Subject: Mill relining machine, four a year

Hello,

We reline grinding mills for mines and build our own field equipment. We need a hydraulic mill relining machine that brings new liners in through the mill's trunnion and holds each one against the shell while it is bolted. We will use four a year.

The working load is 8100 kg. Our liners hang from two cast lugs, 40 mm thick and 550 mm apart between centres, bored for 70 mm pins. A liner's centre of mass can lie 400 mm from those holes. The machine must also pick up loose old liners of up to 2 t.

The mills are up to 10 m inside. We turn them in steps, so liners are set at the side, from the mill's axis down to 2 m below it. The farthest row is 11.5 m ahead of whatever stays outside. The trunnion is 3.4 m clear, with its centre 2.5 m above the floor we stand on. The operator must see the liner he is placing.

The whole machine may weigh 75 t at most. It must drive itself between mills, up slopes of 1 in 25. At each point where it is held down, the floor takes four M30 anchors at 320 x 380 mm. Supply is 400 V three-phase, 125 A. Everything gets wet and gritty. If power fails the load must stay where it is, and nobody may be able to lift with the machine not held down.

We aim to build each one for 2 million euros. We are plate fabricators. Our cutting table takes 12 m plate, and we can't machine anything longer than 3 m once it is welded.

Please send us a design with your reasoning.

Regards,
Field Equipment Manager

The designer's answer:

**What the mill asks for**

The load is 8100 × 9.81 = 79.5 kN. It has to pass a 3.4 m hole, then reach 5 m aside, 11.5 m ahead of whatever stays outside.

A long boom pivoted outside can't do this. From 3 m outside the hole, a boom 540 wide swings only atan(1.43/3) = 25°. It would meet the shell about 7.5 m inside the mill and miss every nearer row. So a beam goes in through the trunnion and carries a slewing crane on its end, and a cart brings the liners along the beam's top.

**Two beams instead of one**

With its telescope out and the grapple 42° down, the crane reaches 6.33 m from its slewing axis to the liner pins. For a row 5 m aside and 11.5 m ahead, that axis must stand 7.6 m ahead of the decks' handrails, the foremost thing outside. A single beam that still reaches the rear guides would be 12.4 m long, more than your plate. I therefore use an outer beam of 11.37 m that travels 4.6 m, with an inner beam inside it that runs out 2.4 m. The axis then gets 9.06 m ahead.

The outer box is 710 deep, with a 50 mm roof, a 40 mm floor and 30 mm webs. At the front guide the load gives 79.5 kN × 16.7 m = 1.33 MNm. With an estimated 2.1 MNm of dead weight, the floor sees 3.4 MNm / 26 × 10⁶ mm³ = 130 MPa. S355, which yields at 345, is strong enough, and dearer high-strength plate would buy nothing. The welds' fatigue is still to be worked out.

**Holding it down**

With everything out, each rear foot lifts by an estimated 245 kN. Ballast against two such feet would weigh 50 t and break the 75 t limit. The machine therefore bolts to four floor mounts, whose feet match your M30 pattern.

A load cell sits under each rear M36 bolt. The bolts are set to 400 kN, or 490 MPa on 817 mm². Until both cells read above 320 kN, a spring-shut valve closes the crane's only pressure line and both beam valves stay dead.

**Through the trunnion**

The beam's underside is 1100 above the floor. With the boom ahead and level, the grapple pitched level and the balloon lamp off, the machine's farthest points from the trunnion's centre are the joysticks (1360 aside, 590 above: 1.48 m) and the beam floor's edges (435 aside, 1400 below: 1.47 m). A tall operator's helmet reaches about 1.6 m.

The operator could work from outside by camera. I seat him on the turret instead, beside the boom, to look straight at the liner.

**Beams that can't be machined**

Neither long beam fits a machine after welding, so both run as welded. Bronze pads on 2 mm stainless shims take up the error, with 1 mm of play allowed. At the mouth, the inner beam rides on two hardened 220 mm rollers under wear-steel tracks. Only short weldments get machined faces: the nose and the turret are faced for the slewing ring.

**Boom and wrist**

The boom has three box sections, 680, 600 and 520 deep, with 20 mm chords and 12 mm webs, sliding on nylon pads. The innermost carries about 250 kNm at the mouth: 250 / 4.8 = 52 MPa. The middle one has 293 kNm from the load alone, on 6.5: 45 MPa, to which dead weight must be added.

A liner can face any way, so the wrist yaws, rolls and pitches. The pitch cylinder lies through the roll ring's 400 mm bore and works a bell crank and links, which keeps the wrist short.

**Holding a liner**

Two 70 mm pins slide out through the lugs into paired cheeks with 50 mm slots at 550 centres. Pins alone would let the liner swing. A ram of 140 mm bore presses behind them with 318 kN on 135 mm, which holds 43 kNm. The load 400 mm off asks 32.

For loose pieces there is a jaw. Its 90 mm cylinder gives 50 kNm, or 110 kN at the tip. At a friction of 0.3 on two faces it holds 66 kN, against 20 for 2 t.

**Force on each axis**

All figures are at 207 bar unless stated, with the working load at the pins.

- Beam travel: 125 cc motor, 100:1 gearbox, and a pinion of 112 mm pitch radius on a rack, 310 kN. It needs 190 with the boom in line, or 285 on poor grease.
- Inner beam: 200/125 cylinder, 396 kN pull. It needs 216 with the load right out to the side, and 375 on poor grease. Both beams' margins are then under a tenth on a guessed friction, which must be measured; above 0.15, motor and cylinder must grow.
- Slew: two motors and gearboxes, 55 kNm. A 2° tilt asks 800 × sin 2° = 28, and the rest starts and stops the swing.
- Luff: two 220/100 cylinders pull 1249 kN on 0.77 m, 960 kNm. Level, it needs 800. Right down it has 855 for 720, and right up 690 for 585.
- Telescope: the first stage has 284 kN for 160. The second has 174 drawing in, for an estimated 120.
- Yaw: rotary actuator, 65 kNm for 53.
- Roll: two geared motors, 75 kNm for 59.
- Pitch: 51 kNm at its weakest point, for 42. Its rod side gets 250 bar.

**How four a year are made**

At this number no mould, die or casting pattern pays. Frames are profile-cut S355 plate and sawn hollow section, welded, so most pieces are flat outlines with straight weld edges. Covers are folded sheet. Pins are turned from 42CrMo4. Plain bushes are bronze, except most of the pitch linkage's, which are hardened steel. Pads are milled.

Cylinders, slewing rings, gearboxes, wheel motors, valves, seat and cabinet are bought.

**Oil and current**

A 45 kW motor drives the pump and draws 81 A. The cooler's 1.5 kW and the 24 V supply's 1 kW bring that to about 86 A. Hoses and cables roll in carriers under the outer beam and inside it, then pass a rotary union at the slewing axis and a hollow one at the roll axis. Holding valves and spring brakes keep every loaded axis still when pressure goes.

**Putting it together and keeping it going**

1. Chassis, wheels, jacks, mounts, power pack and beam drive.
2. The beam, complete with inner beam and cart, is lowered onto its pads and the guide caps are bolted down.
3. Decks, then the nose on fifteen M30 screws.
4. Turret with its ring, then the slew drives from below.
5. Luff cylinders, nested boom, seat, yaw actuator, wrist, yoke and grapple.

The pads that carry the beams and the boom's chords, and most heavy pins, are greased from outside. The rotary union lifts out through the turret's table.

**Check against the brief**

- 8100 kg at the pins: every drive exceeds its need above; the strength of nose, slewing ring and wrist must still be worked out, then proved by an overload test.
- Centre of mass 400 mm off: missed in part. The clamp holds it, but the load limiter stops yaw, roll and pitch short of their worst positions with the heaviest liners. The offset adds up to 32 kNm, so roll must give 91 kNm and pitch 74; yaw, whose axis leans 45° at most, must give 53 + 32 × sin 45° = 76. The pitch linkage, luffing and the rear feet's lift must then be worked out again for the heavier wrist. Whether a pitch cylinder with 74 / 51 = 1.45 times the pull still fits between the yoke's sides and through the roll ring must be checked too.
- Lugs: met in size, 50 mm slots at 550 centres. The pins bear the ram's 318 kN and the 318 × 135 / 792 = 54 kN with which the grapple's foot, 792 mm ahead of them, presses back on the liner. Clamping so adds 372 / 2 = 186 kN to each lug: can your castings take it?
- Loose liners of 2 t: met where the piece is about 90 to 210 mm thick at the grip, 66 kN against 20. The jaw can't hold thinner or thicker ones. How thick are yours? Thinner ones need a grip arm with its tip set lower, thicker ones an arm with its tip set higher.
- Farthest row: met, 9.06 + √(6.33² − 5²) = 12.9 m, or 12.2 with the grapple pitched right down.
- 2 m below the axis: met. With the liner turned to face the shell, the boom points less than 20° down of its 25.
- Trunnion: met for the machine, 1.48 m against 1.7, but the balloon lamp must come off first. A tall operator would have only about 0.1 m over his helmet, so nobody may ride through. A seat switch must let the beams move with him aboard only inside the mill, and the radio control must drive them through the trunnion; how he boards in there has to be worked out. Over the cart's cradle the hole leaves 2.0 m at most: how big are your liners?
- Sight of the liner: not shown yet. The seat turns with the boom, but the views past luff cylinder, wrist and grapple must be drawn; what they hide needs a camera. Placing is by eye, with no guidance.
- 75 t: 57.5 t estimated, to be weighed.
- Slope of 1 in 25: four wheels pull 65 kN and the slope takes 23; rolling drag is to be tested. A front wheel carries an estimated 25 t of its 26: that load must be worked out exactly, or a stronger wheel fitted.
- Supply: met when running, about 86 of 125 A. Started direct, the motor draws about seven times its 81 A, so a soft starter must be specified.
- Floor anchors: met in size, 320 × 380 mm. Each rear anchor is pulled with 245 / 4 = 61 kN: does your floor hold that?
- Load held without power: designed for, not yet shown. The spring brakes' torques must be specified above their axes' needs, then tested.
- No lifting unless held down: missed in part. The cells prove that the rear bolts are tight in their mounts, but neither the front bolts nor the mounts' floor anchors are sensed. The front bolts need the same cells and all sixteen floor anchors load washers, wired so that crane and beams stay dead until every one is tight.
- Wet and grit: wipers, sealed rings and grease; life to be tested.
- 12 m plate: met, 11.37 m.
- 3 m machining: met narrowly. The longest weldment that is machined, the boom's base section, is 2.94 m. The chassis, the long beams and the boom's innermost section, at 3.12 m, can't be machined once welded, so their pin bores and bolting plates must be finished before, and their alignment is to be tested.
- 2 million euros: not costed, which must be done before release. Plain S355, no tooling and catalogue drives serve it.

Other trade-offs: loaded, the outer beam travels only with the boom in line. With the grapple more than 10° down, roll is limited to 85° each way. The pads need shimming at assembly and again as they wear.

The model that follows has none of these changes yet. They must be in it before it is released, the jaw's too if your old liners are thinner or thicker than it holds.

design.py (build123d, millimetres) builds the pieces and their assembly, and ends with product, the parts list, where each made piece names the folder of its shop programs. Its other words: bodies: what moves as one, the first standing still; joins: how the copies of a body hold; joints: a tree, each at 0 in the pose drawn; stops: copies that meet at the end of a range; loops: pins that close a linkage; couples: gears, screws, belts and cables; cables: drawn only; order: each copy with the way it comes from, and how far; show: about six seconds of the product at work; stands: false if it is held, hung or bolted down; mounted: what a wall, door or bench holds; carries: the load of its use; yearly: how many are made in a year; spec: the ratings, loads, sizes and flows of such a product; drives: what moves each axis; tools: tool points with their payload. Part 1 of 10:

FILE: design.py
"""Hydraulic mill relining machine, 8100 kg working load: chassis, two-stage beam, slewing crane, wrist and grapple."""

from functools import cache
from math import acos, asin, atan2, copysign, cos, degrees, dist, pi, radians, sin, tan

from build123d import *


# ---------------------------------------------------------------- Sizes
# The origin is on the floor under the slew axis; the beam runs back along +x to the chassis.

PAYLOAD_KG = 8100

SLEW, LUFF_DOWN, YAW, ROLL, PITCH_DOWN = -56, 3.5, -29, 24, 42

# Fits
# Pads and the pitch joint are shimmed to suit each weldment, and again as they wear; the other thrust flanges are faced to suit.
# Pressing closes a bush by 0.08, which leaves its pin 0.12 of play.
# Hexagon bolts are grade 10.9, socket screws 12.9; all are set with thread-locking compound.
PAD_PLAY, PIN_PLAY, PRESS, DOWEL_PRESS, DOWEL_SLIP, LEAD_IN, ROOT_GAP = 0.3, 0.2, 0.09, 0.06, 0.15, 1, 1.5
BEAM_PLAY, SHIM_T = 1, 2  # the long beams run as welded
PILOT_PLAY = 0.08  # a gearbox's spigot in its H7 bore; it takes the tooth force, and the screws only the torque
FACING = 0.5  # comes off the slewing ring's two seats after welding
EDGE_BREAK = 0.5  # ground off the long cut edges that a hand meets
# The shorter cut edges, sawn ends and holes are deburred by hand before painting, and are drawn square
NIPPLE_D, NIPPLE_RECESS, GREASE_WAY_D, GREASE_OUTLET_D, GREASE_GROOVE = 8, (18, 12), 6.8, 5, (6, 1.5)  # for DIN 71412 nipples
BUTTON_NIPPLE, DEEP_WAY_D, DEEP_WAY = (16, 20), 14, 80  # deeper ways are drilled wider, for DIN 3404 button heads
PITCH = {3: 0.5, 6: 1, 8: 1.25, 10: 1.5, 12: 1.75, 16: 2, 20: 2.5, 24: 3, 30: 3.5, 36: 4, 48: 5}  # ISO 261 coarse threads

# Chassis
FRONT_X, REAR_X = 7615, 12130  # middles of the cross box and of the counterweight beam
BOX_HALF, BOX_LENGTH, BOX_T, KEEL_Z, BOX_TOP = 1600, 530, 30, 220, 1040
SADDLE_Z = BOX_TOP + BOX_T
SLAB_T, GIRDER_Y, GIRDER_T, GIRDER_TOP = 180, 580, 40, 1520
GIRDER_X = (FRONT_X + BOX_LENGTH / 2, REAR_X - 1.5 * SLAB_T)
BAY_Y = GIRDER_Y + GIRDER_T / 2
NOTCH_HALF, NOTCH_Z = 200, 960  # rack and hose carrier pass here, the carrier with 22 to spare
RACK_NOTCH = [(NOTCH_HALF, BOX_TOP), (NOTCH_HALF, NOTCH_Z, 20), (-NOTCH_HALF, NOTCH_Z, 20), (-NOTCH_HALF, BOX_TOP)]
SILL, SILL_Y, BEARER, BEARER_LENGTH = (150, 250, 10), 1525, (100, 200, 12), 1300
BEARER_X = (8000, 9250, 10500, 11750)
GUIDE_Y, GUIDE_T, GUIDE_LENGTH, GUIDE_TOP, CAP_T = 530 + BEAM_PLAY, 130, 480, 1540 + BEAM_PLAY, 70
GUIDE_BOLT_X, GUIDE_BOLT_Y = range(-200, 201, 80), 500
GUIDE_PAD, GUIDE_PAD_X, GUIDE_PAD_SEAT, GUIDE_GROOVE_X = (400, 60, 30), (-150, 150), 14, 178
UNDER_PAD_Y, OVER_PAD_Y, EDGE_PAD_Z = (290, 380), 433, 1130
OUTRIGGER_BOLTS = [(y, z) for y in (-195, 195) for z in range(300, 961, 110)]
OUTRIGGER_T, TOE_X, TOE, MOUNT_TOP, REAR_MOUNT_Y = 40, 480, (240, 200, 200), 290, 450
ANCHOR_HOLES = [(x, y) for x in (-160, 160) for y in (-190, 190)]
# On its wheels the machine clears the mounts by the packers. The rear ones are 90 high, and pass under toes (110), jacks (115)
# and keel (190); the front ones stand outside its track. It backs straight off them, and may crab after 550 mm
MOUNT_HEAD_T, PACKER_T, PACKER, HOLD_DOWN_HOLE = 60, 20, (240, 280), 39
REAR_MOUNT_TOP = BOX_T + MOUNT_HEAD_T + PACKER_T
ANCHOR_SWITCH, SWITCH_GLAND_R, LOCK_VALVE_AT, LOCK_VALVE, LOCK_VALVE_BOLT_X = (80, 37, 20), 65, (9950, 760), (160, 120, 140), 60
MOUNT_HEAD_Z = MOUNT_TOP - PACKER_T - MOUNT_HEAD_T
JACK_Y, JACK_BOLT_R, JACK_STROKE, JACK_SEAT, JACK_SHELF_HALF, WING_Z = 1300, 118, 150, 184, 200, 570
# With both beams in and the boom slewed back over them, a front wheel carries up to 25 t, and takes 19 kNm to steer.
WHEEL_X, WHEEL_Y, WHEEL_D, WHEEL_W, FORK_GAP, HUB_BOLT_R = (8450, 11380), 1100, 760, 480, 520, 95
AXLE_D, HUB, FORK_HOSE_Z = 260, (425, 360), 805
WORM_H, WORM_FIXED_R, WORM_OUTPUT_R, WORM_BOLTS, SHELF_T = 135, 290, 215, 12, 40  # worm slew drive of wheels and cart
WORM_RING_D, WORM_MOTOR = 500, ((-373, -277), (280, 440), (4, 100))
CROWN_Z = SADDLE_Z - SHELF_T - WORM_H
TRAY_X, TRAY, TRAY_TOP = 9925, (1950, 1220, 20), 420
CABINET_AT, TANK_AT, PUMP_AT, COOLER_AT, EARTH_AT = (9650, -1650), (10400, -1030), (9500, 1100), (10650, 1250), (9650, -1330)
UNIT_FEET = [(x, y) for x in (-150, 150) for y in (-120, 120)]
CABINET_STOP, WHEEL_HOSE_Z, STEERING_HOSE, JACK_HOSE = (-350, 0, 370), 1200, (470, 800), (1100, 900)
RADIO_AT, REAR_JACK_HOSE = (-350, 0, 170), (11780, 400)
GLANDS = {"motor": (-230, 340, 32), "cooler": (-230, 280, 14), "crane": (210, 370, 16), "valves": (120, 330, 12), "beacon": (260, 300, 8)}  # x, z, cable

# Beam drive
PINION_X, PINION_Z, RACK_MODULE, RACK_PINION_TEETH = 11480, 880, 16, 14
RACK_TEETH, RACK_W = range(-86, 11), 115
RACK_BOLTS = [(PINION_X + x, y) for x in range(-4200, 500, 460) for y in (-74, 74)]
TRAVEL_IN, TRAVEL_OUT = 4200, 400
STAND_Y, STAND_HALF, STAND_T, GEARBOX_BOLT_R = -120, 230, 50, 175
GEARBOX_SEAT = 280  # its twelve M20 hold 64 kNm by friction, against 42 at stall
THRUST_Z, THRUST_T, THRUST_BOLTS = (680, 950), 40, [(STAND_Y + y, z) for y in (-60, 60) for z in (730, 900)]
STAND_BOLTS = [(PINION_X + x, y) for x in (-110, 110) for y in (-300, 60)]
STOP_LENGTH, STOP_H, STOP_BOLT_X = 240, 60, (-80, 0, 80)
STOP_X = (PINION_X - STAND_HALF - TRAVEL_IN - STOP_LENGTH / 2, PINION_X + STAND_HALF + TRAVEL_OUT + STOP_LENGTH / 2)
CARRIER_Y, CARRIER_D, TROUGH_X, TROUGH_Z, TROUGH_LEG_X = 126, 100, 9250, 650, (-800, 800)
TROUGH = ([(-62, 70), (-62, 2, 8), (62, 2, 8), (62, 70)], 4, 2400)
# Each carrier's loop rolls half its beam's stroke; lines that cross the chassis dive under the trough.
CARRIER_END_X, LOOP_X, INNER_LOOP_X, DIVE = 10440, 8130, 10420, 170

# Decks and handrails
DECK_X, DECK_Y, DECK_Z, DECK = 9330, 1275, 1685, (6000, 1320, 6)
DECK_BEAM, DECK_BOLT_Y, TIE_T, TOE_BOARD = (100, 150, 5), 450, 15, (6, 170)
DECK_TOP, DECK_FRONT, DECK_EDGE = DECK_Z + DECK[2], DECK_X - DECK[0] / 2, DECK_Y + DECK[1] / 2
DECK_INNER, INNER_TOE_H = 530, 100  # the cart passes 20 inside the inner toe boards
RAIL, RAIL_BEND, RAIL_Z, KNEE_DROP, PALM = (42.4, 3.2), 110, 2680, 435, 35
SIDE_RAIL_X, POST_PITCH, FRONT_RAIL_Y, FRONT_RAIL = (7750, 11030), 1250, 1270, 900
CLOSURE = [(0, 0, 0), (200, 0, 0), (200, 0, -KNEE_DROP), (0, 0, -KNEE_DROP)]
GATE_GAP, HINGE, HINGE_LEAF, DECK_HINGE_Z = 70, (30, 72), (10, 32), (2360, 2560)  # from post to stile; barrel; leaf
GATE_LOOP = [(0, RAIL[0] / 2, 0), (0, 450, 0), (0, 450, -KNEE_DROP), (0, RAIL[0] / 2, -KNEE_DROP)]
MAST, MAST_CAP_T, MAST_ENTRY, BEACON_AT, BEACON_Z = (48.3, 4), 12, 50, (10350, -1868), 3420
CURTAIN_AT, CURTAIN_TURN, CURTAIN_Z, STRIP = (8450, -1870), 107, 2920, (248, 1000, 6)
CURTAIN_REACH, CURTAIN_BALL_D = 1370, 76
STRIP_X, STRIP_SCREW_X, STRIP_SCREW_Z = range(240, 1300, 250), (-80, 80), 2850

# Access stair: it is parked beside the machine, and for boarding is rolled up until a flap meets the deck at its gate.
STAIR_X, STAIR_Y, STAIR_HALF, STAIR_FOOT, STAIR_TOP, LANDING = 8310, -2880, 385, 290, 1660, 1050
STAIR_POST, STAIR_BRACE, STRINGER, STAIR_SLOPE = (100, 100, 4), (75, 75, 4), (150, 100, 4), 39
STAIR_SILL, STAIR_TIE_X, CASTOR_X, TREADS, STRINGER_END_Z = 2700, (0, 1150, 2250), (110, 2250), 7, 130
RISER, POCKET, POCKET_X, FLAP, FLAP_BRACKET_H = STAIR_TOP / (TREADS + 1), (200, 100, 5), (700, 1550), (200, 5), 80
STAIR_RAIL_Z, FLIGHT_POST_X, PICKET = 2560, (1000, 1800, 2500), (26.9, 2.6)
FLIGHT_RAIL = round((FLIGHT_POST_X[-1] - FLIGHT_POST_X[0]) / cos(radians(STAIR_SLOPE)))
STAIR_RISE = STAIR_TOP - STAIR_FOOT - 2 * STAIR_POST[0]
SIDE_BRACE_LEAN, END_BRACE_RISE, HOOP_HALF, PICKET_Y = 34, 52, 315, (-160, 0, 160)
CASTOR_D, CASTOR_BOLTS = 220, [(x, y) for x in (-50, 50) for y in (-68, 68)]
LANDING_TOP = STAIR_TOP + 5
GATE_FOOT, SIDE_GATE_HALF, GATE_OPEN, SIDE_GATE_OPEN = LANDING_TOP + 10, 430, 90, 45  # a side gate stops short of the one opposite
END_HINGE_Z, SIDE_HINGE_Z = (2040, 2380), (1940, 2280)
# Each gate opens inward and shuts against a strike on the far post: how far beyond and outside the gate its cope lies.
END_STRIKE, SIDE_STRIKE, DECK_STRIKE = (GATE_GAP, 0), (GATE_GAP, STAIR_POST[0] / 2 + PALM), (60 + (MAST[0] - RAIL[0]) / 2, 0)
STRIKE_T, STRIKE_HALF, STRIKE_Z, DECK_STRIKE_Z, HINGE_OVERRUN = 12, 22, 2200, 2460, 4
HOOP, SIDE_HOOP = ([(0, -half, GATE_FOOT), (0, -half, STAIR_RAIL_Z - 20), (0, half, STAIR_RAIL_Z - 20), (0, half, GATE_FOOT)] for half in (HOOP_HALF, SIDE_GATE_HALF))
TREAD = ([(-110, -40), (-110, 0, 8), (110, 0, 8), (110, -40)], 4, 2 * STAIR_HALF - STRINGER[1])

# Outer beam
MOUTH_X, BEAM_END, BEAM_Z, BEAM_TOP, BEAM_HALF = 1480, 12850, 1100, 1810, 400
BEAM_WEB_T, BEAM_FLOOR, BEAM_ROOF = 30, (870, 40), (900, 50)
WEB_Z = (BEAM_Z + BEAM_FLOOR[1], BEAM_TOP - BEAM_ROOF[1])
SIDE_RAIL, SIDE_RAIL_Z, RAIL_BOLT_X = (2200, 140, 50), 1440, (-1040, -350, 350, 1040)
BEAM_RAIL_X = range(2750, 12000, SIDE_RAIL[0])
LEDGE_X, LEDGE_Z, DIAPHRAGM_X = 1990, 1340, (10600, 11650, 12700)
WEB_SCREWS, DOUBLER_SCREW, BUFFERS = [(x, z) for x in (2225, 2475) for z in (1165, 1630)], (1590, 1445), [(1545, 1560), (1965, 1310)]
ARCH_R, ARCH_T = (98, 116), 10
WIPER_SCREW_Z, HOSE_ENTRY_X = (1510, 1720), 8620
# At full reach the rollers carry 660 kN: 1230 MPa on the track strips, or 1740 when one takes it all; the strips yield at 2000.
ROLLER_AT, ROLLER_D, ROLLER_Y, ROLLER_PIN, ROLLER_PIN_D = (1620, 1255), 220, (275.3, 350), 195, 100
SHOE_X, SHOE_Y, SHOE, SHOE_CHEEK_T, SHOE_PAD_Y, SHOE_PEGS = 1960, 320, (440, 90, 195), 20, 315, (-100, 100)

# Inner beam
INNER_X, INNER_Z, INNER_HALF, INNER_FLANGE_T, INNER_WEB_T = (1360, 8400), (1150, 1740), 250, 40, 40
TRACK, TRACK_STRIP_T, EXTEND_STROKE, EXTEND_X, EXTEND_Z = (100, 80), 20, 2400, (6000, 8750), 1310
TRACK_FACE = ROLLER_AT[1] + ROLLER_D / 2
# The slipper takes up to 690 kNm of twist. Its pads bear right in the outer beam's corners, which keeps the corner welds under 200 MPa.
SLIPPER_LENGTH, SLIPPER_T, SLIPPER_CHEEK_T, SLIPPER_PAD_X, SLIPPER_SCREW_X, CORNER = 840, 60, 50, (-210, 210), (-150, -50, 50, 150), 60
SLIPPER_FACE, SLIPPER_Z, CORNER_PAD = INNER_HALF + SLIPPER_T, (WEB_Z[0] + CORNER, WEB_Z[1] - CORNER), CORNER - SHIM_T - BEAM_PLAY
CORNER_MID, CORNER_SHIM = SHIM_T + CORNER_PAD / 2, ([(50, SHIM_T / 2), (SHIM_T / 2, SHIM_T / 2, 3), (SHIM_T / 2, 50)], SHIM_T, GUIDE_PAD[0])
WEAR_PAD, PAD_INSET, SIDE_PAD_X, SIDE_PAD_SEAT = (250, 110, 20), 44, (-70, 70), 8
PEG_D, PEG_H, PAD_PEGS, SIDE_PEGS = 20, 15, (-90, -30, 30), (-30, 30)
SLIPPER_X, MOUTH_PAD_X, MOUTH_PAD_Z = INNER_X[1] - SLIPPER_LENGTH / 2, MOUTH_X + WEAR_PAD[1] / 2, 1435
ANCHOR_D, LUG_Y, LUG_T, LUG_HEIGHT, LUG_FOOT, LONG_FOOT, ACCESS_D, ANCHOR_SCREW_R = 60, 56, 30, 80, 85, 500, 120, 43
LUG_FACE, INNER_LUG_HEIGHT, LEDGE_GAP, EYE = LUG_Y + LUG_T / 2, EXTEND_Z - INNER_Z[0] - INNER_FLANGE_T, 140, (136, 70)
BEAM_RAM, MIDDLE_RAM, RAM = (225, 200, 125), (185, 160, 90), (145, 125, 70)  # barrel, piston, rod
ACCESS_Z, BARREL_WAY_R = TRACK_FACE - ACCESS_D / 2, 130

# Cart
CART_X, CART, CART_Z, CART_SIDE_Y, CART_SIDE_T = 10500, (1400, 1020, 40), 1980, 495, 30
CART_WHEEL_X, CART_WHEEL_D, CRADLE, CRADLE_RIB_X = (-520, 520), 140, (900, 700, 40), (-350, 350)
CART_PAD_X, CART_PAD_Z, SHEAVE_X, HOOK_GAP = (-450, 450), 1790, 1580, 2
STUD_D, STUD_THREAD, STUD_NUT = 50, 48, (75, 24)
CRADLE_TOP = CART_Z + CART[2] / 2 + WORM_H + CRADLE[2]
WINCH_X, WINCH_Z, WINCH_D, CART_STOP_X, CART_STOP_Z = 12550, 1950, 200, 12250, 1715
REEL_AT, REEL_BOLT_X = (WINCH_X, -300), 160
ROPE_D, TAIL_ROPE_Y, RETURN_ROPE_Y, ROPE_EYE_INSET = 8, 40, -60, 30

# Nose and slewing ring
FLANGE_X, FLANGE_T, FLANGE_HALF, FLANGE_Z = 1285, 75, 470, (1120, 1845)
FLANGE_BOLTS = [(y, z) for y in (-435, 435) for z in range(1170, 1760, 146)] + [(y, 1808) for y in (-300, -150, 0, 150, 300)]
FLANGE_DOWEL_D, FLANGE_DOWELS = 65, [(y, z) for y in (-308, 308) for z in (1280, 1670)]
NOSE_END, NOSE_Z, NOSE_TIP, NOSE_HALF, NOSE_T, DOUBLER_T = FLANGE_X - FLANGE_T, (1235, 1715), (-660, -770), 380, 30, 15
SEAT_Z, SEAT_R, NOSE_RAKE, NOSE_STOP_AT, NOSE_WINDOW_HALF = 1775 - FACING, 790, 13, (-290, -150), 230
STOP_GUARD_T = 8
RING_OUTER_R, RING_INNER_R, RING_BOLTS, RING_H, RING_STEP, RACE_R = 650, 545, 40, 111, 20, 595
SLEW_MODULE, SLEW_TEETH, SLEW_PINION_TEETH, SLEW_DRIVE_BOLT_R = 12, 82, 14, 138
RING_TOP = SEAT_Z + RING_STEP + RING_H
SLEW_DRIVE_X = SLEW_MODULE * (SLEW_TEETH - SLEW_PINION_TEETH) / 2
SLEW_DRIVE_SEAT, SLEW_DRIVE_FLANGE_T, RACE_DOWEL_IN = 192, 30, 36  # two dowels centre the slewing ring on the drives' bores
NOZZLE_R, NOZZLE_ANGLE, NOZZLE_LENGTH, NOZZLE_THREAD, NOZZLE_OUTLETS = 476, -23, 180, 25, (100, 135, 170)
UNION_BOLT_R, UNION_HATCH_D, TORQUE_ARM_Y, SOCKET_WAY_D = 125, 310, (-180, -50, 50, 180), 60

# Turret
TABLE_Z, TABLE_T, TABLE_R, SKIRT_T, SKIRT_H = 2040, 50, 820, 8, 205
SKIRT = (TABLE_R - SKIRT_T, SKIRT_T, SKIRT_H)
VALANCE_X, VALANCE_Y, VALANCE_H = (-660, -385), -735, 95
PIVOT, PIVOT_D, PIVOT_SCREW_R, PIVOT_LUG_Y, PIVOT_LUG_T, THRUST_GAP = (-170, 2180), 120, 74, 240, 50, 5
PIVOT_SEAT, PIVOT_BUSH_LENGTH = PIVOT_D, 60
LUFF_ANCHOR, LUFF_PIN_D, LUFF_SCREW_R, LUFF_Y, CHEEK_T, TABLE_FRONT = (-240, 2955), 100, 68, 440, 80, 670
# The left joystick and its pod keep at least 145 clear of the luff cylinder and its guard (ISO 13854: 120 for an arm).
CHAIR_X, CHAIR_Y, FOOT_Z, FOOT_T, PAN_Z, BRACKET_X, RUNNER_Y = 260, -1050, 2200, 40, 2490, (40, 280), 250
FOOT_TOP, BRACKET_T, ARMREST_BEND, POD_TOP = FOOT_Z + FOOT_T + 8, 20, 85, 2905
FOOT_SCREWS = [(x, y) for x in (-150, 340) for y in (-RUNNER_Y, RUNNER_Y)]
SCREEN_X, SCREEN_LAMP_AT, CHAIR_LAMP_AT = 555, (670, 2250), (-700, 2110)
FOOTREST = [(-330, -300, 20), (560, -300, 20), (630, -225, 20), (630, 225, 20), (560, 300, 20), (-330, 300, 20)]
CHAIR_BOLTS = [(x, y) for x in (-250, 0) for y in (-140, 140)]
REFLECTOR, REFLECTOR_X = (90, 24, 3), 420
ARM_X, ARM_Y, ARM_Z, COLUMN_X = -520, 275, 2880, 365
ARMREST = [(-150, -ARM_Y, 0), (ARM_X, -ARM_Y, 0), (ARM_X, ARM_Y, 0), (-150, ARM_Y, 0)]
# The console swings forward on its column for getting in and out. The seat slides back, which leaves 670 from the backrest to the console.
COLUMN_AT, CONSOLE_SWING, SEAT_SLIDE = (CHAIR_X + COLUMN_X, -575), 60, 90
SPIGOT_D, SPIGOT_SEAT, SPIGOT_STUB, SPIGOT_LENGTH, SPIGOT_COLLAR = 39.6, 40, 150, 160, (70, 12.5)
QUADRANT_Z, QUADRANT_T, QUADRANT_PLAY, QUADRANT_R, QUADRANT_ANGLE, INDEX_R, INDEX_D, INDEX_LIFT = TABLE_Z + SPIGOT_COLLAR[1], 12, 0.5, 58, 140, 95, 10, 10
COLUMN_ENTRY, RELEASE_AT, SEAT_RAIL_X, SEAT_RAIL_H, SEAT_RAIL_STOP = 190, (32, 130), (-275, 25), 30, (-230, -210)
COLUMN = [(COLUMN_AT[0], y, z) for y, z in ((COLUMN_AT[1], QUADRANT_Z + QUADRANT_T), (COLUMN_AT[1], 2480), (CHAIR_Y, 2480), (CHAIR_Y, 2705))]
CONSOLE_X, CONSOLE_Z, CONSOLE_END_Y, POD_AT, POD = 345, 2805, 218, (65, 282), (140, 84, 70)
CONSOLE = ([(-63, 0), (-63, 68, 6), (63, 68, 6), (63, 0)], 4, 460)
HANDLEBAR_AT, HANDLEBAR_RISE, HANDLEBAR_LENGTH, HANDLEBAR_BEND = (CONSOLE_X + 10, CONSOLE_Z + 25), 10, 230, 55  # one from each end of the console
HANDLEBAR = [(0, CONSOLE_END_Y + 5, 0), (0, POD_AT[1] + 20, 0), (-HANDLEBAR_LENGTH, POD_AT[1] + 20, 0)]
CONTROL_X, CONTROL_Y, CONSOLE_STOP_X, CONSOLE_H, GRIP_LEAN = -28, (-150, 15, 165), 32, 70, 20  # display, keypad and release switch lie on top
BOARD, BOARD_Y, SPACER_H, STOP_PLUG_Y = (70, 80, 1.6), 150, 10, -20
BOARD_HOLES = [(x, y) for x in (-30, 30) for y in (-35, 35)]
HOOD_LENGTH, HOOD_H, HOOD_SCREWS = 720, 600, [(50, z) for z in (-250, 250)]
STATION_WALL = ([(4, 0), (4, HOOD_H - 4, 16), (90, HOOD_H - 4)], 8, HOOD_LENGTH - 20)
STATION_WINDOW = ((40, 230), (-250, 250), 25)
IO_HOOD = ([(188.5, 4), (188.5, 350, 7.5), (130, HOOD_H + 1.5, 7.5), (15, HOOD_H + 1.5)], 3, HOOD_LENGTH)
VALVE_HOOD = ([(298.5, 4), (298.5, 260, 7.5), (200, HOOD_H + 1.5, 7.5), (15, HOOD_H + 1.5)], 3, HOOD_LENGTH)
IO_HANDLE_AT, VALVE_HANDLE_AT, RUNNER, RUNNER_LENGTH, RUNNER_CAP_T = (155, 45), (255, 50), (100, 50, 8), 640, 3
STATION_SCREWS, STATION_SCREW_SEAT = [(y, z) for y in (290, 400) for z in (-150, 150)], 60
IO_STATION_AT, VALVE_STATION_AT, BALLOON_AT, BALLOON_Z = (-700, -560), (180, 600), (-690, 620), 3670

# Boom, from the toes of its heel plates. Each section: tail, mouth, width, depth.
BASE, MIDDLE, FLY = (-720, 1960, 540, 680), (0, 2830, 476, 600), (670, 3725, 412, 520)
BOOM_Z, WEB_T, CHORD_T, COLLAR_T, COLLAR_TOP = 255, 12, 20, 70, 625
TELESCOPE_IN, TELESCOPE_OUT = 450, 550
UPPER_RAM_Z, LOWER_RAM_Z, RAM_FRONT_X, TAIL_T, RAM_FLANGE_T = 330, 95, 1930, 50, 30
RAM_BOLTS, HOSE_WAYS = [(y, z) for y in (-120, 120) for z in (-50, 50)], [(ys, (420, 485), 15) for ys in ((-180, -76), (76, 180))]
RAM_FLANGE_H = 170  # it stays below the hose ways, through which the carriers slide
TAIL_PIN_X, RAM_TAIL_X = (section[0] + TAIL_T + LUG_HEIGHT for section in (BASE, MIDDLE))
HEEL_AT, HEEL_T, HEEL_HUB_D = (-850, -340), 80, 180  # the luff axis
HEEL_PLUG_AT, HEEL_PLUG_PROUD, SIDE_RETAINER_AT, SIDE_RETAINER_SCREWS = (-20, 0), 10, (280, 0), (-25, 25)
HEEL_HUB_Y = (BASE[2] / 2, LUFF_Y - CHEEK_T / 2 - THRUST_GAP)
LUFF_EYE, LUFF_CLOSED, LUFF_STROKE, LUFF_RAM, CHEEK_PAD_T, LUG_TOP = (1620, 425), 1970, 900, (250, 220, 100), 30, 560
ROD_GUARD = ([(56, 137.5), (137.5, 137.5, 31.5), (137.5, -105)], 3, 1400)
WING_AT, WING_SLOPE, LUFF_CAP_X = (1800, 245), 58, 525
GUARD_MID, GUARD_SCREW_X, GUARD_SCREW_OUT = 790, (130, 170), 70  # behind the rod eye
CLEVIS_HALF, PIN_FLANGE_T, PUCK_D, PLUG_D = 85, 15, 95, 50
CLEVIS_PLAY = 4  # a fork goes over the thickest plate as rolled and painted
PUCK_PITCH, PUCK_SPIGOT_D, INCLINOMETER_AT = 2, 120, (0, 100)
PUCK_AT, MIDDLE_PLUGS, BASE_PLUG, BASE_PAD_Z = (2550, 420), [(2255, 480), (2715, 40)], (775, 35), 40
BRUSH, BRUSH_SCREWS, BRUSH_LAND, RETAINER_SCREWS = 500, (-215, 0, 215), 38, (-40, 40)
BOOM_LAMP_X, DUCT, DUCT_LENGTH, DUCT_SCREW_Y, DUCT_LIFT = 630, (150, 50, 4), 550, (-50, 50), 12

# Head
YAW_X, HEAD_Z, HEAD_R, HEAD_PLATE_T, HEAD_COVER_T, COVER_T = 4055, (-125, 660), 264, 60, 8, 6
HEAD_MID = sum(HEAD_Z) / 2
COVER_R, HEAD_FACE = HEAD_R + HEAD_COVER_T / 2, -HEAD_R - HEAD_COVER_T
HEAD_COVER = ([(FLY[1] - YAW_X, -COVER_R), (COVER_R, -COVER_R, 260), (COVER_R, COVER_R, 260), (FLY[1] - YAW_X, COVER_R)], HEAD_COVER_T, HEAD_Z[1] - HEAD_Z[0])
COVER_SCREW_X, COVER_SCREW_Z = 3745, range(-35, 536, 95)
ACTUATOR_BOLTS = [(y, z) for y in (-230, 230) for z in (-55, 25, 105, 297, 392, 487)]
STOP_AT, HEAD_LAMP_AT, HEAD_CABLE_AT, STATION_H, ACTUATOR_FOOT_T = (3800, -35), (3985, 0), (3895, 65), 55, 50
GROMMET_D = 22
STOP_HOOD = ([(70, -88), (70, 165, 70), (-75, 165)], 5, 80)

# Wrist housing, from where yaw and roll axes cross
ROLL_DROP, WRIST_TOP, WRIST_TOP_T, YAW_BOLT_R = 560, 425, 60, 190
YAW_DOWEL_D, YAW_DOWEL_LENGTH, YAW_DOWELS = 40, 95, [(0, -130), (0, 130)]
YAW_BOLT_ANGLES = [way * a for way in (-1, 1) for a in (11, 33, 56, 79, 101, 169)]
BULKHEAD_X, DRUM_R, EAR_R, ROLL_BORE, SKIRT_LOW = (-170, -70), 329, 100, 400, 242
BULKHEAD_T = BULKHEAD_X[1] - BULKHEAD_X[0]
ROLL_MODULE, ROLL_TEETH, ROLL_PINION_TEETH, ROLL_DRIVE_ANGLES, ROLL_FACE = 10, 62, 12, (33, 147), (3, 88)
ROLL_CENTRES = ROLL_MODULE * (ROLL_TEETH + ROLL_PINION_TEETH) / 2
EAR_Y, EAR_Z = ROLL_CENTRES * cos(radians(ROLL_DRIVE_ANGLES[0])), ROLL_CENTRES * sin(radians(ROLL_DRIVE_ANGLES[0]))
# Each gearbox's twelve M12 hold 10.6 kNm by friction, against 7.4 at stall.
ROLL_DRIVE_SEAT, ROLL_DRIVE_BOLT_R, ROLL_DRIVE_BOLT_ANGLES, ROLL_STAGE = 140, 84, range(15, 360, 30), 120
ROLL_UNION_END = -280  # two galleries, three seals, two guide rings and the slip ring
ROLL_OUTER_R, ROLL_INNER_R, ROLL_INNER_BOLTS, ROLL_UNION_R = 277, 222, 18, 243
WRIST_FRONT, HOSE_GUIDE_Y, HOSE_GUIDE_X, WRIST_HOSES = 215, (-85, 85), 236, [(-164, 293), (-197, 274), (-192, 314)]
# A clip under the guide's screw holds the two hoses and the cable up, clear of the rolling yoke
CLIP_D, CLIP_W, CLIP_WALL, CLIP_TAB_T, CLIP_DROP, CLIP_LEADS = 40, 25, 3, 2, 45, [(-10, 0), (10, 0), (0, 12)]
GUIDE_FACE, GUIDED_Y, GUIDED_BEND = WRIST_FRONT + 40, -10, 60
ROLL_BOLT_ANGLES = [a for a in range(6, 360, 12) if a not in (234, 246, 294, 306)]
DRUM = ([(-DRUM_R - 3, 90), (-DRUM_R - 3, -DRUM_R - 4, 328), (DRUM_R + 3, -DRUM_R - 4, 328), (DRUM_R + 3, 90)], 6, 250)
GUARD_SCREWS_X, DRUM_X, DRUM_SCREW_Z, EAR_SCREW_Y, PINION_GUARD_X = (-130, -90), -105, 35, 280, -75
PINION_GUARD = ([(-48, EAR_R + 3), (EAR_R + 4, EAR_R + 3, 98), (EAR_R + 4, -62, 98), (48, -94)], 6, 190)
TAIL_SHELF_Z, MOTOR_GUARD_X = 330, -390
MOTOR_GUARD = ([(-350, 95), (-420, 135, 100), (-420, TAIL_SHELF_Z + 2, 125), (420, TAIL_SHELF_Z + 2, 125), (420, 135, 100), (350, 95)], 4, 420)
MOTOR_GUARD_SCREWS = [(x, y) for x in (-555, -290) for y in (-120, 120)]
PINION_NIPPLES = [(30, -60), (60, -45)]
MANIFOLD_SCREWS = [(x, y) for x in (-525, -315) for y in (-60, 60)]
UNION_FEEDS, FEED_PORT_Y, FEED_BEND, FEED_BOW_R = [(-438, 250), (-414, 244)], -66, 55, 275  # each hose: x at the manifold, angle at the union

# Yoke and pitch linkage, in the yoke's side view
YOKE_X, YOKE_Y, YOKE_T, TONGUE_END, TONGUE_Z = (25, 60), 158, 40, -235, (-65, 75)
PITCH_AT, IDLER_AT, KNUCKLE_AT, LINK_AT, TRUNNION_AT = (350, -200), (170, -165), (305, 30), (485, -105), (-125, 10)
WRIST_PIN_D, LINK_PIN_D, TIP_PIN_D, BUSH_WALL, PITCH_THRUST_D = 80, 70, 50, 6, 120
STAR_R, PIN_SCREW_R, TIP_SCREW_R, CAP_PLATE_T, DROP_TAIL, TIP_TAIL = 58, 23, 15, 10, 75, 42
WRIST_BUSH_D, LINK_BUSH_D, LUFF_BUSH_D, PIVOT_BUSH_D = (d + 2 * BUSH_WALL for d in (WRIST_PIN_D, LINK_PIN_D, LUFF_PIN_D, PIVOT_D))
YOKE_FACE, HUB_HALF, KNUCKLE_HALF, DISC_T, STAR_TURN = YOKE_Y + YOKE_T / 2, 137.5, 97, 8, 15
# The idler is a bell crank: the rod's pin stands 30 degrees behind the knuckle, so the links get 0.78 to 1.09 times the cylinder's force.
# The linkage is sized for the stalled cylinder, 660 kN either way: the links carry 720 kN at the most, their hardened and greased bushes
# 129 MPa (144 when the holding valves open; 150 allowed), and the pins bend with 185 (rod), 350 (knuckle) and 410 MPa (link), of 650.
ROD_PIN_AT, IDLER_BOSS_R, IDLER_WAIST, DISC_D = (190, 74), 70, (112, -6, -40), 94
IDLER_Y, IDLER_T, LINK_Y, LINK_T, GRAPPLE_LUG_Y, GRAPPLE_LUG_T = 43.5, 25, 76.5, 40, 114.5, 35
KNUCKLE_NIPPLE, LINK_LUG_R, LINK_LOCK_ANGLE = (0, 22), 68, 85
IDLER_FACE, LINK_SLEEVE = IDLER_Y + IDLER_T / 2, (88.9, 9)
DISC_SINK = 22.4  # for ISO 10642 M10
PITCH_CLOSED, PITCH_STROKE, PITCH_RAM = 119, 320, (230, 200, 80)
PITCH_HEAD, PITCH_PISTON_T, PITCH_CAP_T = 45, 50, 40  # half the trunnion head
# Each trunnion pin stands fast in a deep socket of the cylinder's head, on a set screw, and turns in a link bush in the yoke's tongue.
# It is greased from behind, along the barrel, through the head; a second nipple shuts the way in its end
TRUNNION_BOSS_R, TRUNNION_BOSS_Y, TRUNNION_FLOOR, TRUNNION_SOCKET, TRUNNION_PLAY = 65, (70, YOKE_Y - YOKE_T / 2 - 1), 55, 68, 0.04
TRUNNION_LOCK_Y, TRUNNION_LOCK_R, TRUNNION_FEED, TRUNNION_FEED_Y = 105, 30, (-48, -36), 125
# The cylinder's valve straddles the barrel close behind the trunnion, inside the roll union, where the swing moves its ports least.
PITCH_VALVE_X, PITCH_VALVE_HALF, PITCH_VALVE_TOP, PITCH_PORT = (-135, -55), 125, 106, (105, 88)
UNION_PORT_R, UNION_PORT_ANGLES, PITCH_LOOP, PITCH_LOOP_R = 214, (80, 0), 95, 85
ROOF_FROM, ROOF_SLOPE, ROOF_LENGTH = (60, 165), 14.5, 320
YOKE_ROOF = ([(-172, 0), (-122, 50, 25), (122, 50, 25), (172, 0)], 10, ROOF_LENGTH)
LINK_LENGTH, LINK_TOP, LINK_SCREW_X = dist(KNUCKLE_AT, LINK_AT), 62, (95, 190)

# Grapple, in the yoke's side view
# The liner lies under the foot, and hangs on the liner pins by lugs between the paired cheeks. The clamp's ram presses on it behind the
# pins, and rocks it up against the foot's grooved tip: 319 kN on 135 mm hold 43 kNm, and 8100 kg ask 35 with their centre 440 off the pins.
# The jaw lifts loose pieces of up to 2500 kg: its locked tips press with 110 kN, and hold 66 kN at a friction of 0.3.
CLAMP_RAM, CLAMP_STROKE, CLAMP_SLOPE, CLAMP_BEHIND, CLAMP_ABOVE = (160, 140, 100), 160, -116, 135, 127  # it meets the liner at 121
CLAMP_SEAT_T, CLAMP_BASE, CLAMP_PISTON_T, CLAMP_GLAND, CLAMP_NOSE = 50, (164, 200, 25), 45, 55, 15
CLAMP_SCREWS = [(u, y) for u in (-58, 58) for y in (-84, 84)]
BACK_AT, BACK_SLOPE, BACK_HALF, GRAPPLE_T, BODY_Y = (535, -250), 41, 180, 40, 130
INNER_CHEEK_Y, OUTER_CHEEK_Y, JAW_CHEEK_T, CHEEK_BEVEL = 225, 325, 50, 8
LINER_PIN_AT, LINER_PIN_D, LINER_STROKE, UPPER_DOME_AT = (495, -630), 70, 80, (815, -420)
LOCK_OFFSET, LOCK_ANGLES, LOCK_SCREWS = 70, (0, -90), [(16, -26), (16, 26)]
FOOT_ROLLER_D, ARM_ROLLER_D, FOOT_PEG_ANGLE, ARM_PEG_ANGLE, TIP_GAP, TIP_PEG_IN = 168, 104, 135, 100, 2, 20
JAW_AT, JAW_EYE, GRIP_ANCHOR, JAW_OPEN, GRIP_CLOSED, GRIP_STROKE = (860, -815), (975, -420), (575, -465), 17, 284, 122
GRIP_RAM, GRIP_PORT, GRIP_VALVE_PORT, GRIP_BOW_R = (108, 90, 50), (190, 130), (70, -65), 60
UPPER_TIP, LOWER_TIP, SPINE_SLOPE, SPINE_R, EYE_BOLT_S = (1272, -1008), (1115, -1165), -61, 60, 240
JAW_CORE_T, FOOT_CORE_T, JAW_CAP_TURN, SOCKET_D, DOME_H = 130, 140, 135, 70.2, 30
BODY_FACE, JAW_FACE = BODY_Y + GRAPPLE_T / 2, JAW_CORE_T / 2 + GRAPPLE_T
LINER_PIN_LENGTH, LINER_SCREW_SEAT, DOG_T, DOG_Y = 224, 120, 20, 5  # a pin crosses the fork, and ends 29 deep in the outer cheek
LOCK_FOOT = GRAPPLE_T - BODY_FACE - DOG_Y
JAW_THROAT = [(*JAW_AT, 78), (965, -870), (1045, -885, -72), (1145, -900)]
RUB_STRIP_T = 4
FOOT_HEEL = [(860, -915), (740, -865), (535, -805), (465, -942), (650, -958)]
FOOT_HUMP = [(1005, -962, 40), (945, -940, 20), (915, -956)]
SIDE_PLUGS = [(895, -495), (790, -600), (640, -730), (530, -830), (745, -880), (935, -710)]
PORT_PLUGS, CHEEK_PLUGS = [(755, -645), (695, -705), (760, -775), (820, -720), (915, -880)], [(515, -335), (545, -320)]
GRIP_COVER = ([(120, -152), (195, -152, 12), (275, -120, 10), (275, 120, 10), (195, 152, 12), (120, 152)], 4, 190)
GRIP_COVER_H, GRIP_COVER_SCREWS = -290, [(138, -75), (138, 75)]
LOAD_RING_H, LOAD_RING_T, LOAD_RING_SCREWS = -115, 25, [(x, y) for x in (-40, 40) for y in (-75, 75)]
GRAPPLE_TOP_T, RING_PLATE_T, RING_PLATE_SCREWS = 35, 10, [(x, y) for x in (-52, 52) for y in (-BODY_Y, BODY_Y)]
GRAPPLE_VALVE_SCREWS = [(0, 0), (70, 0)]

# Materials and finishes
S355, S235, CRMO, BRONZE = "structural steel S355", "mild steel S235", "alloy steel 42CrMo4", "phosphor bronze"
STAINLESS, WEAR_STEEL, NYLON, RUBBER = "stainless steel 304", "wear steel 450 HB", "PA6", "rubber NR"
ORANGE, BLACK, WHITE, GREY = "#f8690a paint", "#17181a paint", "#d8d8d4 paint", "#5c6064 paint"
ZINC, CHROME, DARK = "zinc steel", "chrome", "blackened steel"

# ---------------------------------------------------------------- Frames of the links
WORLD = Location()
STAIR = Pos(STAIR_X, STAIR_Y)
CURTAIN = Pos(*CURTAIN_AT) * Rot(0, 0, CURTAIN_TURN)
TURRET = Rot(0, 0, SLEW)
CHAIR = TURRET * Pos(CHAIR_X, CHAIR_Y)
BOOM = TURRET * Pos(PIVOT[0], 0, PIVOT[1]) * Rot(0, LUFF_DOWN, 0) * Pos(-HEEL_AT[0], 0, -HEEL_AT[1])
WRIST = BOOM * Pos(YAW_X, 0, -ROLL_DROP) * Rot(0, 0, YAW)
YOKE = WRIST * Rot(ROLL, 0, 0)
X, Y, Z = Vector(1, 0, 0), Vector(0, 1, 0), Vector(0, 0, 1)
SIDES = (-1, 1)


# ---------------------------------------------------------------- Placing
def both(size):
    return (-size, size)


def polar(radius, angle, about=(0, 0)):
    return (about[0] + radius * cos(radians(angle)), about[1] + radius * sin(radians(angle)))


def circle_of(radius, count, start=0, about=(0, 0)):
    return [polar(radius, start + 360 * k / count, about) for k in range(count)]


def slope(a, b):
    return degrees(atan2(b[1] - a[1], b[0] - a[0]))


def side(y, at=(0, 0), turn=0):
    """A piece drawn in side view: its X along x, its Y up."""
    return Pos(at[0], y, at[1]) * Rot(90, 0, 0) * Rot(0, 0, turn)


def outward(y, at=(0, 0), turn=0):
    """As side(), with the piece's Z pointing away from the middle plane."""
    return side(y, at, turn) * Rot(180 * (y > 0), 0, 0)


def inward(y, at=(0, 0), turn=0):
    return outward(y, at, turn) * Rot(180, 0, 0)


def cross(x, at=(0, 0), turn=0):
    """A piece drawn in end view: its X along y, its Y up."""
    return Pos(x, *at) * Plane.YZ.location * Rot(0, 0, turn)


def hung(x, y, z):
    """Upside down."""
    return Pos(x, y, z) * Rot(180, 0, 0)


def aim(point, way):
    return Plane(origin=point, z_dir=way).location


def lengthwise(seat, way):
    """A pad's seat, turned so that its nipple points that way along x."""
    return seat * Rot(0, 0, 180 * (seat.x_axis.direction.X * way < 0))


def hinge_seat(post, hand, z):
    """A gate runs along its post's Y, and opens toward X times hand; the hinge's X points at the gate's stile."""
    return post * Pos(hand * GATE_GAP / 2, GATE_GAP / 2, z) * Rot(0, 0, 90 + 45 * hand) * Rot(90 - 90 * hand, 0, 0)


def strike_seat(post, hand, width, strike, z):
    """The far post of a gate that wide: X points back at the gate, Y outward."""
    return post * Pos(-hand * strike[1], GATE_GAP + width + strike[0], z) * Rot(0, 0, -90) * Rot(90 + 90 * hand, 0, 0)


def on_back(along, off):
    """A point of the grapple, measured along its back plate and off it toward the wrist."""
    return polar(off, BACK_SLOPE + 90, polar(along, BACK_SLOPE, BACK_AT))


def on_spine(along):
    """A point on the straight back of the grip arm."""
    return polar(along, SPINE_SLOPE, polar(SPINE_R, SPINE_SLOPE + 90, JAW_EYE))


def chord_pads(section, x):
    """Seats of the wear pads over and under a boom section's webs."""
    return [Pos(x, y, BOOM_Z + s * section[3] / 2) * Rot(90 - 90 * s, 0, 0) for s in SIDES for y in both(section[2] / 2 - PAD_INSET)]


def web_pads(section, x, z=BOOM_Z):
    return [outward(y, (x, z)) for y in both(section[2] / 2)]


def lining(seats):
    """The seats that face these across the gap, inside the next larger section."""
    return [seat * hung(0, 0, WEAR_PAD[2]) for seat in seats]


def pegs(seats, length, xs):
    """Set screws that enter these pads from behind the wall."""
    return [seat * hung(x, 0, PEG_H - length) for seat in seats for x in xs]


def brushes(mouth, section):
    """Seats of the wipers at a mouth, round the section that slides in it."""
    top = BOOM_Z + section[3] / 2
    return [*(cross(mouth, (s * section[2] / 2, top - BRUSH / 2), 90 - 90 * s) for s in SIDES), cross(mouth, (0, top), 90)]


def retainers(mouth, section):
    return [cross(mouth, (y, BOOM_Z - section[3] / 2 - BRUSH_LAND)) for y in both(section[2] / 2 - PAD_INSET)]


def mouth_screws(mouth, section):
    return [at * Pos(BRUSH_LAND, y) for at in brushes(mouth, section) for y in BRUSH_SCREWS] + [at * Pos(x, 0) for at in retainers(mouth, section) for x in RETAINER_SCREWS]


def room(section):
    """The inside of a boom section: across, and from floor to roof."""
    return both(section[2] / 2 - WEB_T), tuple(BOOM_Z + z for z in both(section[3] / 2 - CHORD_T))


def flight_x(z):
    """Where the stringers' middle line has that height."""
    return LANDING + (STAIR_TOP - STAIR_POST[0] - z) / tan(radians(STAIR_SLOPE))


def flight_rail_z(x):
    return STAIR_RAIL_Z - (x - FLIGHT_POST_X[0]) * tan(radians(STAIR_SLOPE))


SADDLES = [Pos(x, 0) * Rot(0, 0, turn) for x in (FRONT_X, REAR_X) for turn in (180, 0)]
OUTRIGGERS = [Pos(FRONT_X, s * (BOX_HALF + OUTRIGGER_T)) * Rot(0, 0, 90 * s) for s in SIDES] + [Pos(REAR_X + 1.5 * SLAB_T, y) for y in both(REAR_MOUNT_Y)]
MOUNTS = [at * Pos(TOE_X, 0) for at in OUTRIGGERS]
TOES = [at * Pos(0, 0, z) for at, z in zip(MOUNTS, (MOUNT_TOP, MOUNT_TOP, REAR_MOUNT_TOP, REAR_MOUNT_TOP))]
WHEELS = [Pos(x, y) for x in WHEEL_X for y in both(WHEEL_Y)]
BED_PADS = [lengthwise(at * seat, at.position.X - TRAY_X) for at in SADDLES for seat in (*(Pos(0, y, SADDLE_Z) for y in UNDER_PAD_Y), side(GUIDE_Y - GUIDE_T / 2, (0, EDGE_PAD_Z)))]

CAP_PADS = [lengthwise(at * hung(0, OVER_PAD_Y, GUIDE_TOP), at.position.X - TRAY_X) for at in SADDLES]
CART_PADS = [lengthwise(inward(y, (CART_X + x, CART_PAD_Z)), x) for y in both(CART_SIDE_Y - CART_SIDE_T / 2) for x in CART_PAD_X]
ROPE_EYES = [cross(CART_X + CART[0] / 2, (TAIL_ROPE_Y, CART_Z), 90), hung(CART_X + CART[0] / 2 - ROPE_EYE_INSET, RETURN_ROPE_Y, CART_Z - CART[2] / 2)]
SLIPPER_PADS = [outward(s * SLIPPER_FACE, (SLIPPER_X + x, z), 180 * (s == up)) for s in SIDES for up, z in zip(SIDES, SLIPPER_Z) for x in SLIPPER_PAD_X]
SLIPPER_NIPPLES = [(SLIPPER_X + x, z + up * CORNER / 2) for up, z in zip(SIDES, SLIPPER_Z) for x in SLIPPER_PAD_X]
SHIMMED, SHIM, PAD_NIPPLE = Pos(0, 0, SHIM_T), Pos(0, 0, SHIM_T / 2), cross(GUIDE_PAD[0] / 2, (0, GUIDE_PAD_SEAT))
JACKS = [(x, y) for x in (FRONT_X, REAR_X) for y in both(JACK_Y)]
SHOE_PADS = [Pos(SHOE_X, y, WEB_Z[0] + SHOE[2]) for y in both(SHOE_PAD_Y)]
BEAM_MOUTH_PADS = [inward(y, (MOUTH_PAD_X, MOUTH_PAD_Z + SIDE_PEGS[0] - PAD_PEGS[0]), 90) for y in both(BEAM_HALF - BEAM_WEB_T)]
MIDDLE_PAD_X, BASE_PAD_X = MIDDLE[1] - WEAR_PAD[0] / 2, BASE[1] - WEAR_PAD[0] / 2
MIDDLE_TAIL_X, FLY_TAIL_X = MIDDLE[0] + WEAR_PAD[0] / 2, FLY[0] + WEAR_PAD[0] / 2
GREASE_HATCHES = [(FLY_TAIL_X, y) for y in both(FLY[2] / 2 - PAD_INSET)]
DECK_POSTS = [(Pos(SIDE_RAIL_X[0] + POST_PITCH, s * (DECK_EDGE + PALM)) * Rot(0, 0, -90), s) for s in SIDES]
END_POST = (STAIR * Pos(0, STAIR_HALF) * Rot(0, 0, 180), -1)
SIDE_POSTS = [(STAIR * Pos(0, s * STAIR_HALF) * Rot(0, 0, -90), s) for s in SIDES]
SIDE_GATES = [post * Pos(0, GATE_GAP + SIDE_GATE_HALF) for post, _ in SIDE_POSTS]
GATE_HINGES = [[hinge_seat(*post, z) for z in heights] for posts, heights in ((DECK_POSTS, DECK_HINGE_Z), ([END_POST], END_HINGE_Z), (SIDE_POSTS, SIDE_HINGE_Z)) for post in posts]
END_FLAP = STAIR * Pos(-STAIR_POST[0] / 2, 0, STAIR_TOP) * Rot(0, 0, 180)
SIDE_FLAPS = [STAIR * Pos(GATE_GAP + SIDE_GATE_HALF, s * (STAIR_HALF + STAIR_POST[0] / 2), STAIR_TOP) * Rot(0, 0, 90 * s) for s in SIDES]
FLIGHT_RAILS = [Pos(FLIGHT_POST_X[0], y, z) * Rot(0, 90 + STAIR_SLOPE, 0) for y in both(STAIR_HALF + 50 + PALM) for z in (STAIR_RAIL_Z, STAIR_RAIL_Z - KNEE_DROP)]
RING_SEAT_BOLTS = [p for p in circle_of(RING_OUTER_R, RING_BOLTS) if abs(abs(p[1]) - NOSE_HALF) > 50 and p[0] > 5 - RING_OUTER_R]
SLEW_DRIVE_BOLTS = [polar(SLEW_DRIVE_BOLT_R, a) for a in (45, 90, 135, 225, 270, 315)]
RACE_DOWELS, RACE_PORTS = (circle_of(RING_OUTER_R, count, start + 180 / RING_BOLTS) for count, start in ((2, 90), (4, 45)))
NOZZLES = circle_of(NOZZLE_R, 2, NOZZLE_ANGLE)
IO_STATION = Pos(*IO_STATION_AT, TABLE_Z) * Rot(0, 0, 180) * cross(0)
VALVE_STATION = Pos(*VALVE_STATION_AT, TABLE_Z) * cross(0)
LUFF_TIP = polar(dist(HEEL_AT, LUFF_EYE), slope(HEEL_AT, LUFF_EYE) - LUFF_DOWN, PIVOT)
LUFF_SLOPE = slope(LUFF_ANCHOR, LUFF_TIP)
LUFF_RODS = [side(y, LUFF_TIP, LUFF_SLOPE) for y in both(LUFF_Y)]
ROLL_DRIVES = [cross(BULKHEAD_X[0], polar(ROLL_CENTRES, a), a) for a in ROLL_DRIVE_ANGLES]
LOCKS = [outward(s * DOG_Y, LINER_PIN_AT, a) for s, a in zip(SIDES, LOCK_ANGLES)]
NOSE_FRONT = Pos(sum(NOSE_TIP) / 2 + 25, 0, sum(NOSE_Z) / 2) * Rot(0, -NOSE_RAKE, 0) * cross(0)
TURRET_LAMPS = [cross(SCREEN_X + 5, SCREEN_LAMP_AT, -90), cross(BRACKET_X[1] + BRACKET_T / 2, CHAIR_LAMP_AT, -120)]
SIDE_RETAINERS = [cross(BASE[1], (y, SIDE_RETAINER_AT[1]), 180 * (y > 0)) for y in both(SIDE_RETAINER_AT[0])]
SIDE_RETAINER_SEATS = [at * Pos(0, z) for at in SIDE_RETAINERS for z in SIDE_RETAINER_SCREWS]
HOOD_HANDLES = [TURRET * at * Pos(*p, z) * Rot(180 * (z < 0), 0, 0) for at, p in ((IO_STATION, IO_HANDLE_AT), (VALVE_STATION, VALVE_HANDLE_AT)) for z in both(HOOD_LENGTH / 2 + IO_HOOD[1])]
CONTROLS = [CHAIR * Pos(CONSOLE_X + CONTROL_X, y, CONSOLE_Z + CONSOLE_H) * Rot(0, 0, -90) for y in CONTROL_Y]
QUADRANT = TURRET * Pos(*COLUMN_AT, QUADRANT_Z + QUADRANT_T) * Rot(0, 0, QUADRANT_ANGLE)
ANCHOR_SCREWS = [hung(*p, -CAP_PLATE_T) for p in circle_of(ANCHOR_SCREW_R, 3)]
YAW_BOLTS = [polar(YAW_BOLT_R, a) for a in YAW_BOLT_ANGLES]
ROLL_BOLTS = [polar(ROLL_OUTER_R, a) for a in ROLL_BOLT_ANGLES]
ROLL_UNION_BOLTS = [polar(ROLL_UNION_R, a) for a in (70, 110, 230, 310)]
DROP_SCREWS = [(DROP_TAIL, 0), *circle_of(PIN_SCREW_R, 4, 45)]
STAR_SCREWS = circle_of(STAR_R, 4) + circle_of(PIN_SCREW_R, 4, 45)
TIP_SCREWS = [(TIP_TAIL, 0), *circle_of(TIP_SCREW_R, 3, 60)]
ROLLER_CAPS = [outward(y, ROLLER_AT) for y in both(BEAM_HALF + SIDE_RAIL[2])]
STAR_CAPS = [outward(y, p, STAR_TURN) for y in both(YOKE_FACE) for p in (IDLER_AT, PITCH_AT)]
JAW_CAPS = [outward(y, JAW_AT, JAW_CAP_TURN) for y in both(BODY_FACE)]
FOOT_CAPS = [outward(y, LOWER_TIP, JAW_CAP_TURN) for y in both(FOOT_CORE_T / 2 + GRAPPLE_T)]
ARM_CAPS = [outward(y, UPPER_TIP, JAW_CAP_TURN) for y in both(JAW_FACE)]
LINK = side(0, KNUCKLE_AT, slope(KNUCKLE_AT, LINK_AT))
TRUNNION = side(0, TRUNNION_AT, slope(TRUNNION_AT, ROD_PIN_AT))
TRUNNION_PINS = [TRUNNION * Rot(0, turn, 0) * Rot(0, 0, 90) for turn in (0, 180)]
BACK = Pos(BACK_AT[0], 0, BACK_AT[1]) * Rot(0, -BACK_SLOPE, 0)
LOAD_RING = BACK * Pos(BACK_HALF, 0, LOAD_RING_H) * Rot(0, 90, 0)
CLAMP = side(0, LINER_PIN_AT, CLAMP_SLOPE) * Pos(-CLAMP_ABOVE, -CLAMP_BEHIND)
FOOT_PEG, ARM_PEG = polar(FOOT_ROLLER_D / 2 + TIP_GAP, FOOT_PEG_ANGLE, LOWER_TIP), polar(ARM_ROLLER_D / 2 + TIP_GAP, ARM_PEG_ANGLE, UPPER_TIP)


# ---------------------------------------------------------------- Sketches
def traced(stations):
    """A face through stations, each a point or the three points of an arc, joined by lines."""
    with BuildSketch() as sketch:
        with BuildLine():
            for here, after in zip(stations, stations[1:] + stations[:1]):
                if len(here) == 3:
                    ThreePointArc(*here)
                if dist(here[-1], after[0]) > 1e-6:
                    Line(here[-1], after[0])
        make_face()
    return sketch.sketch
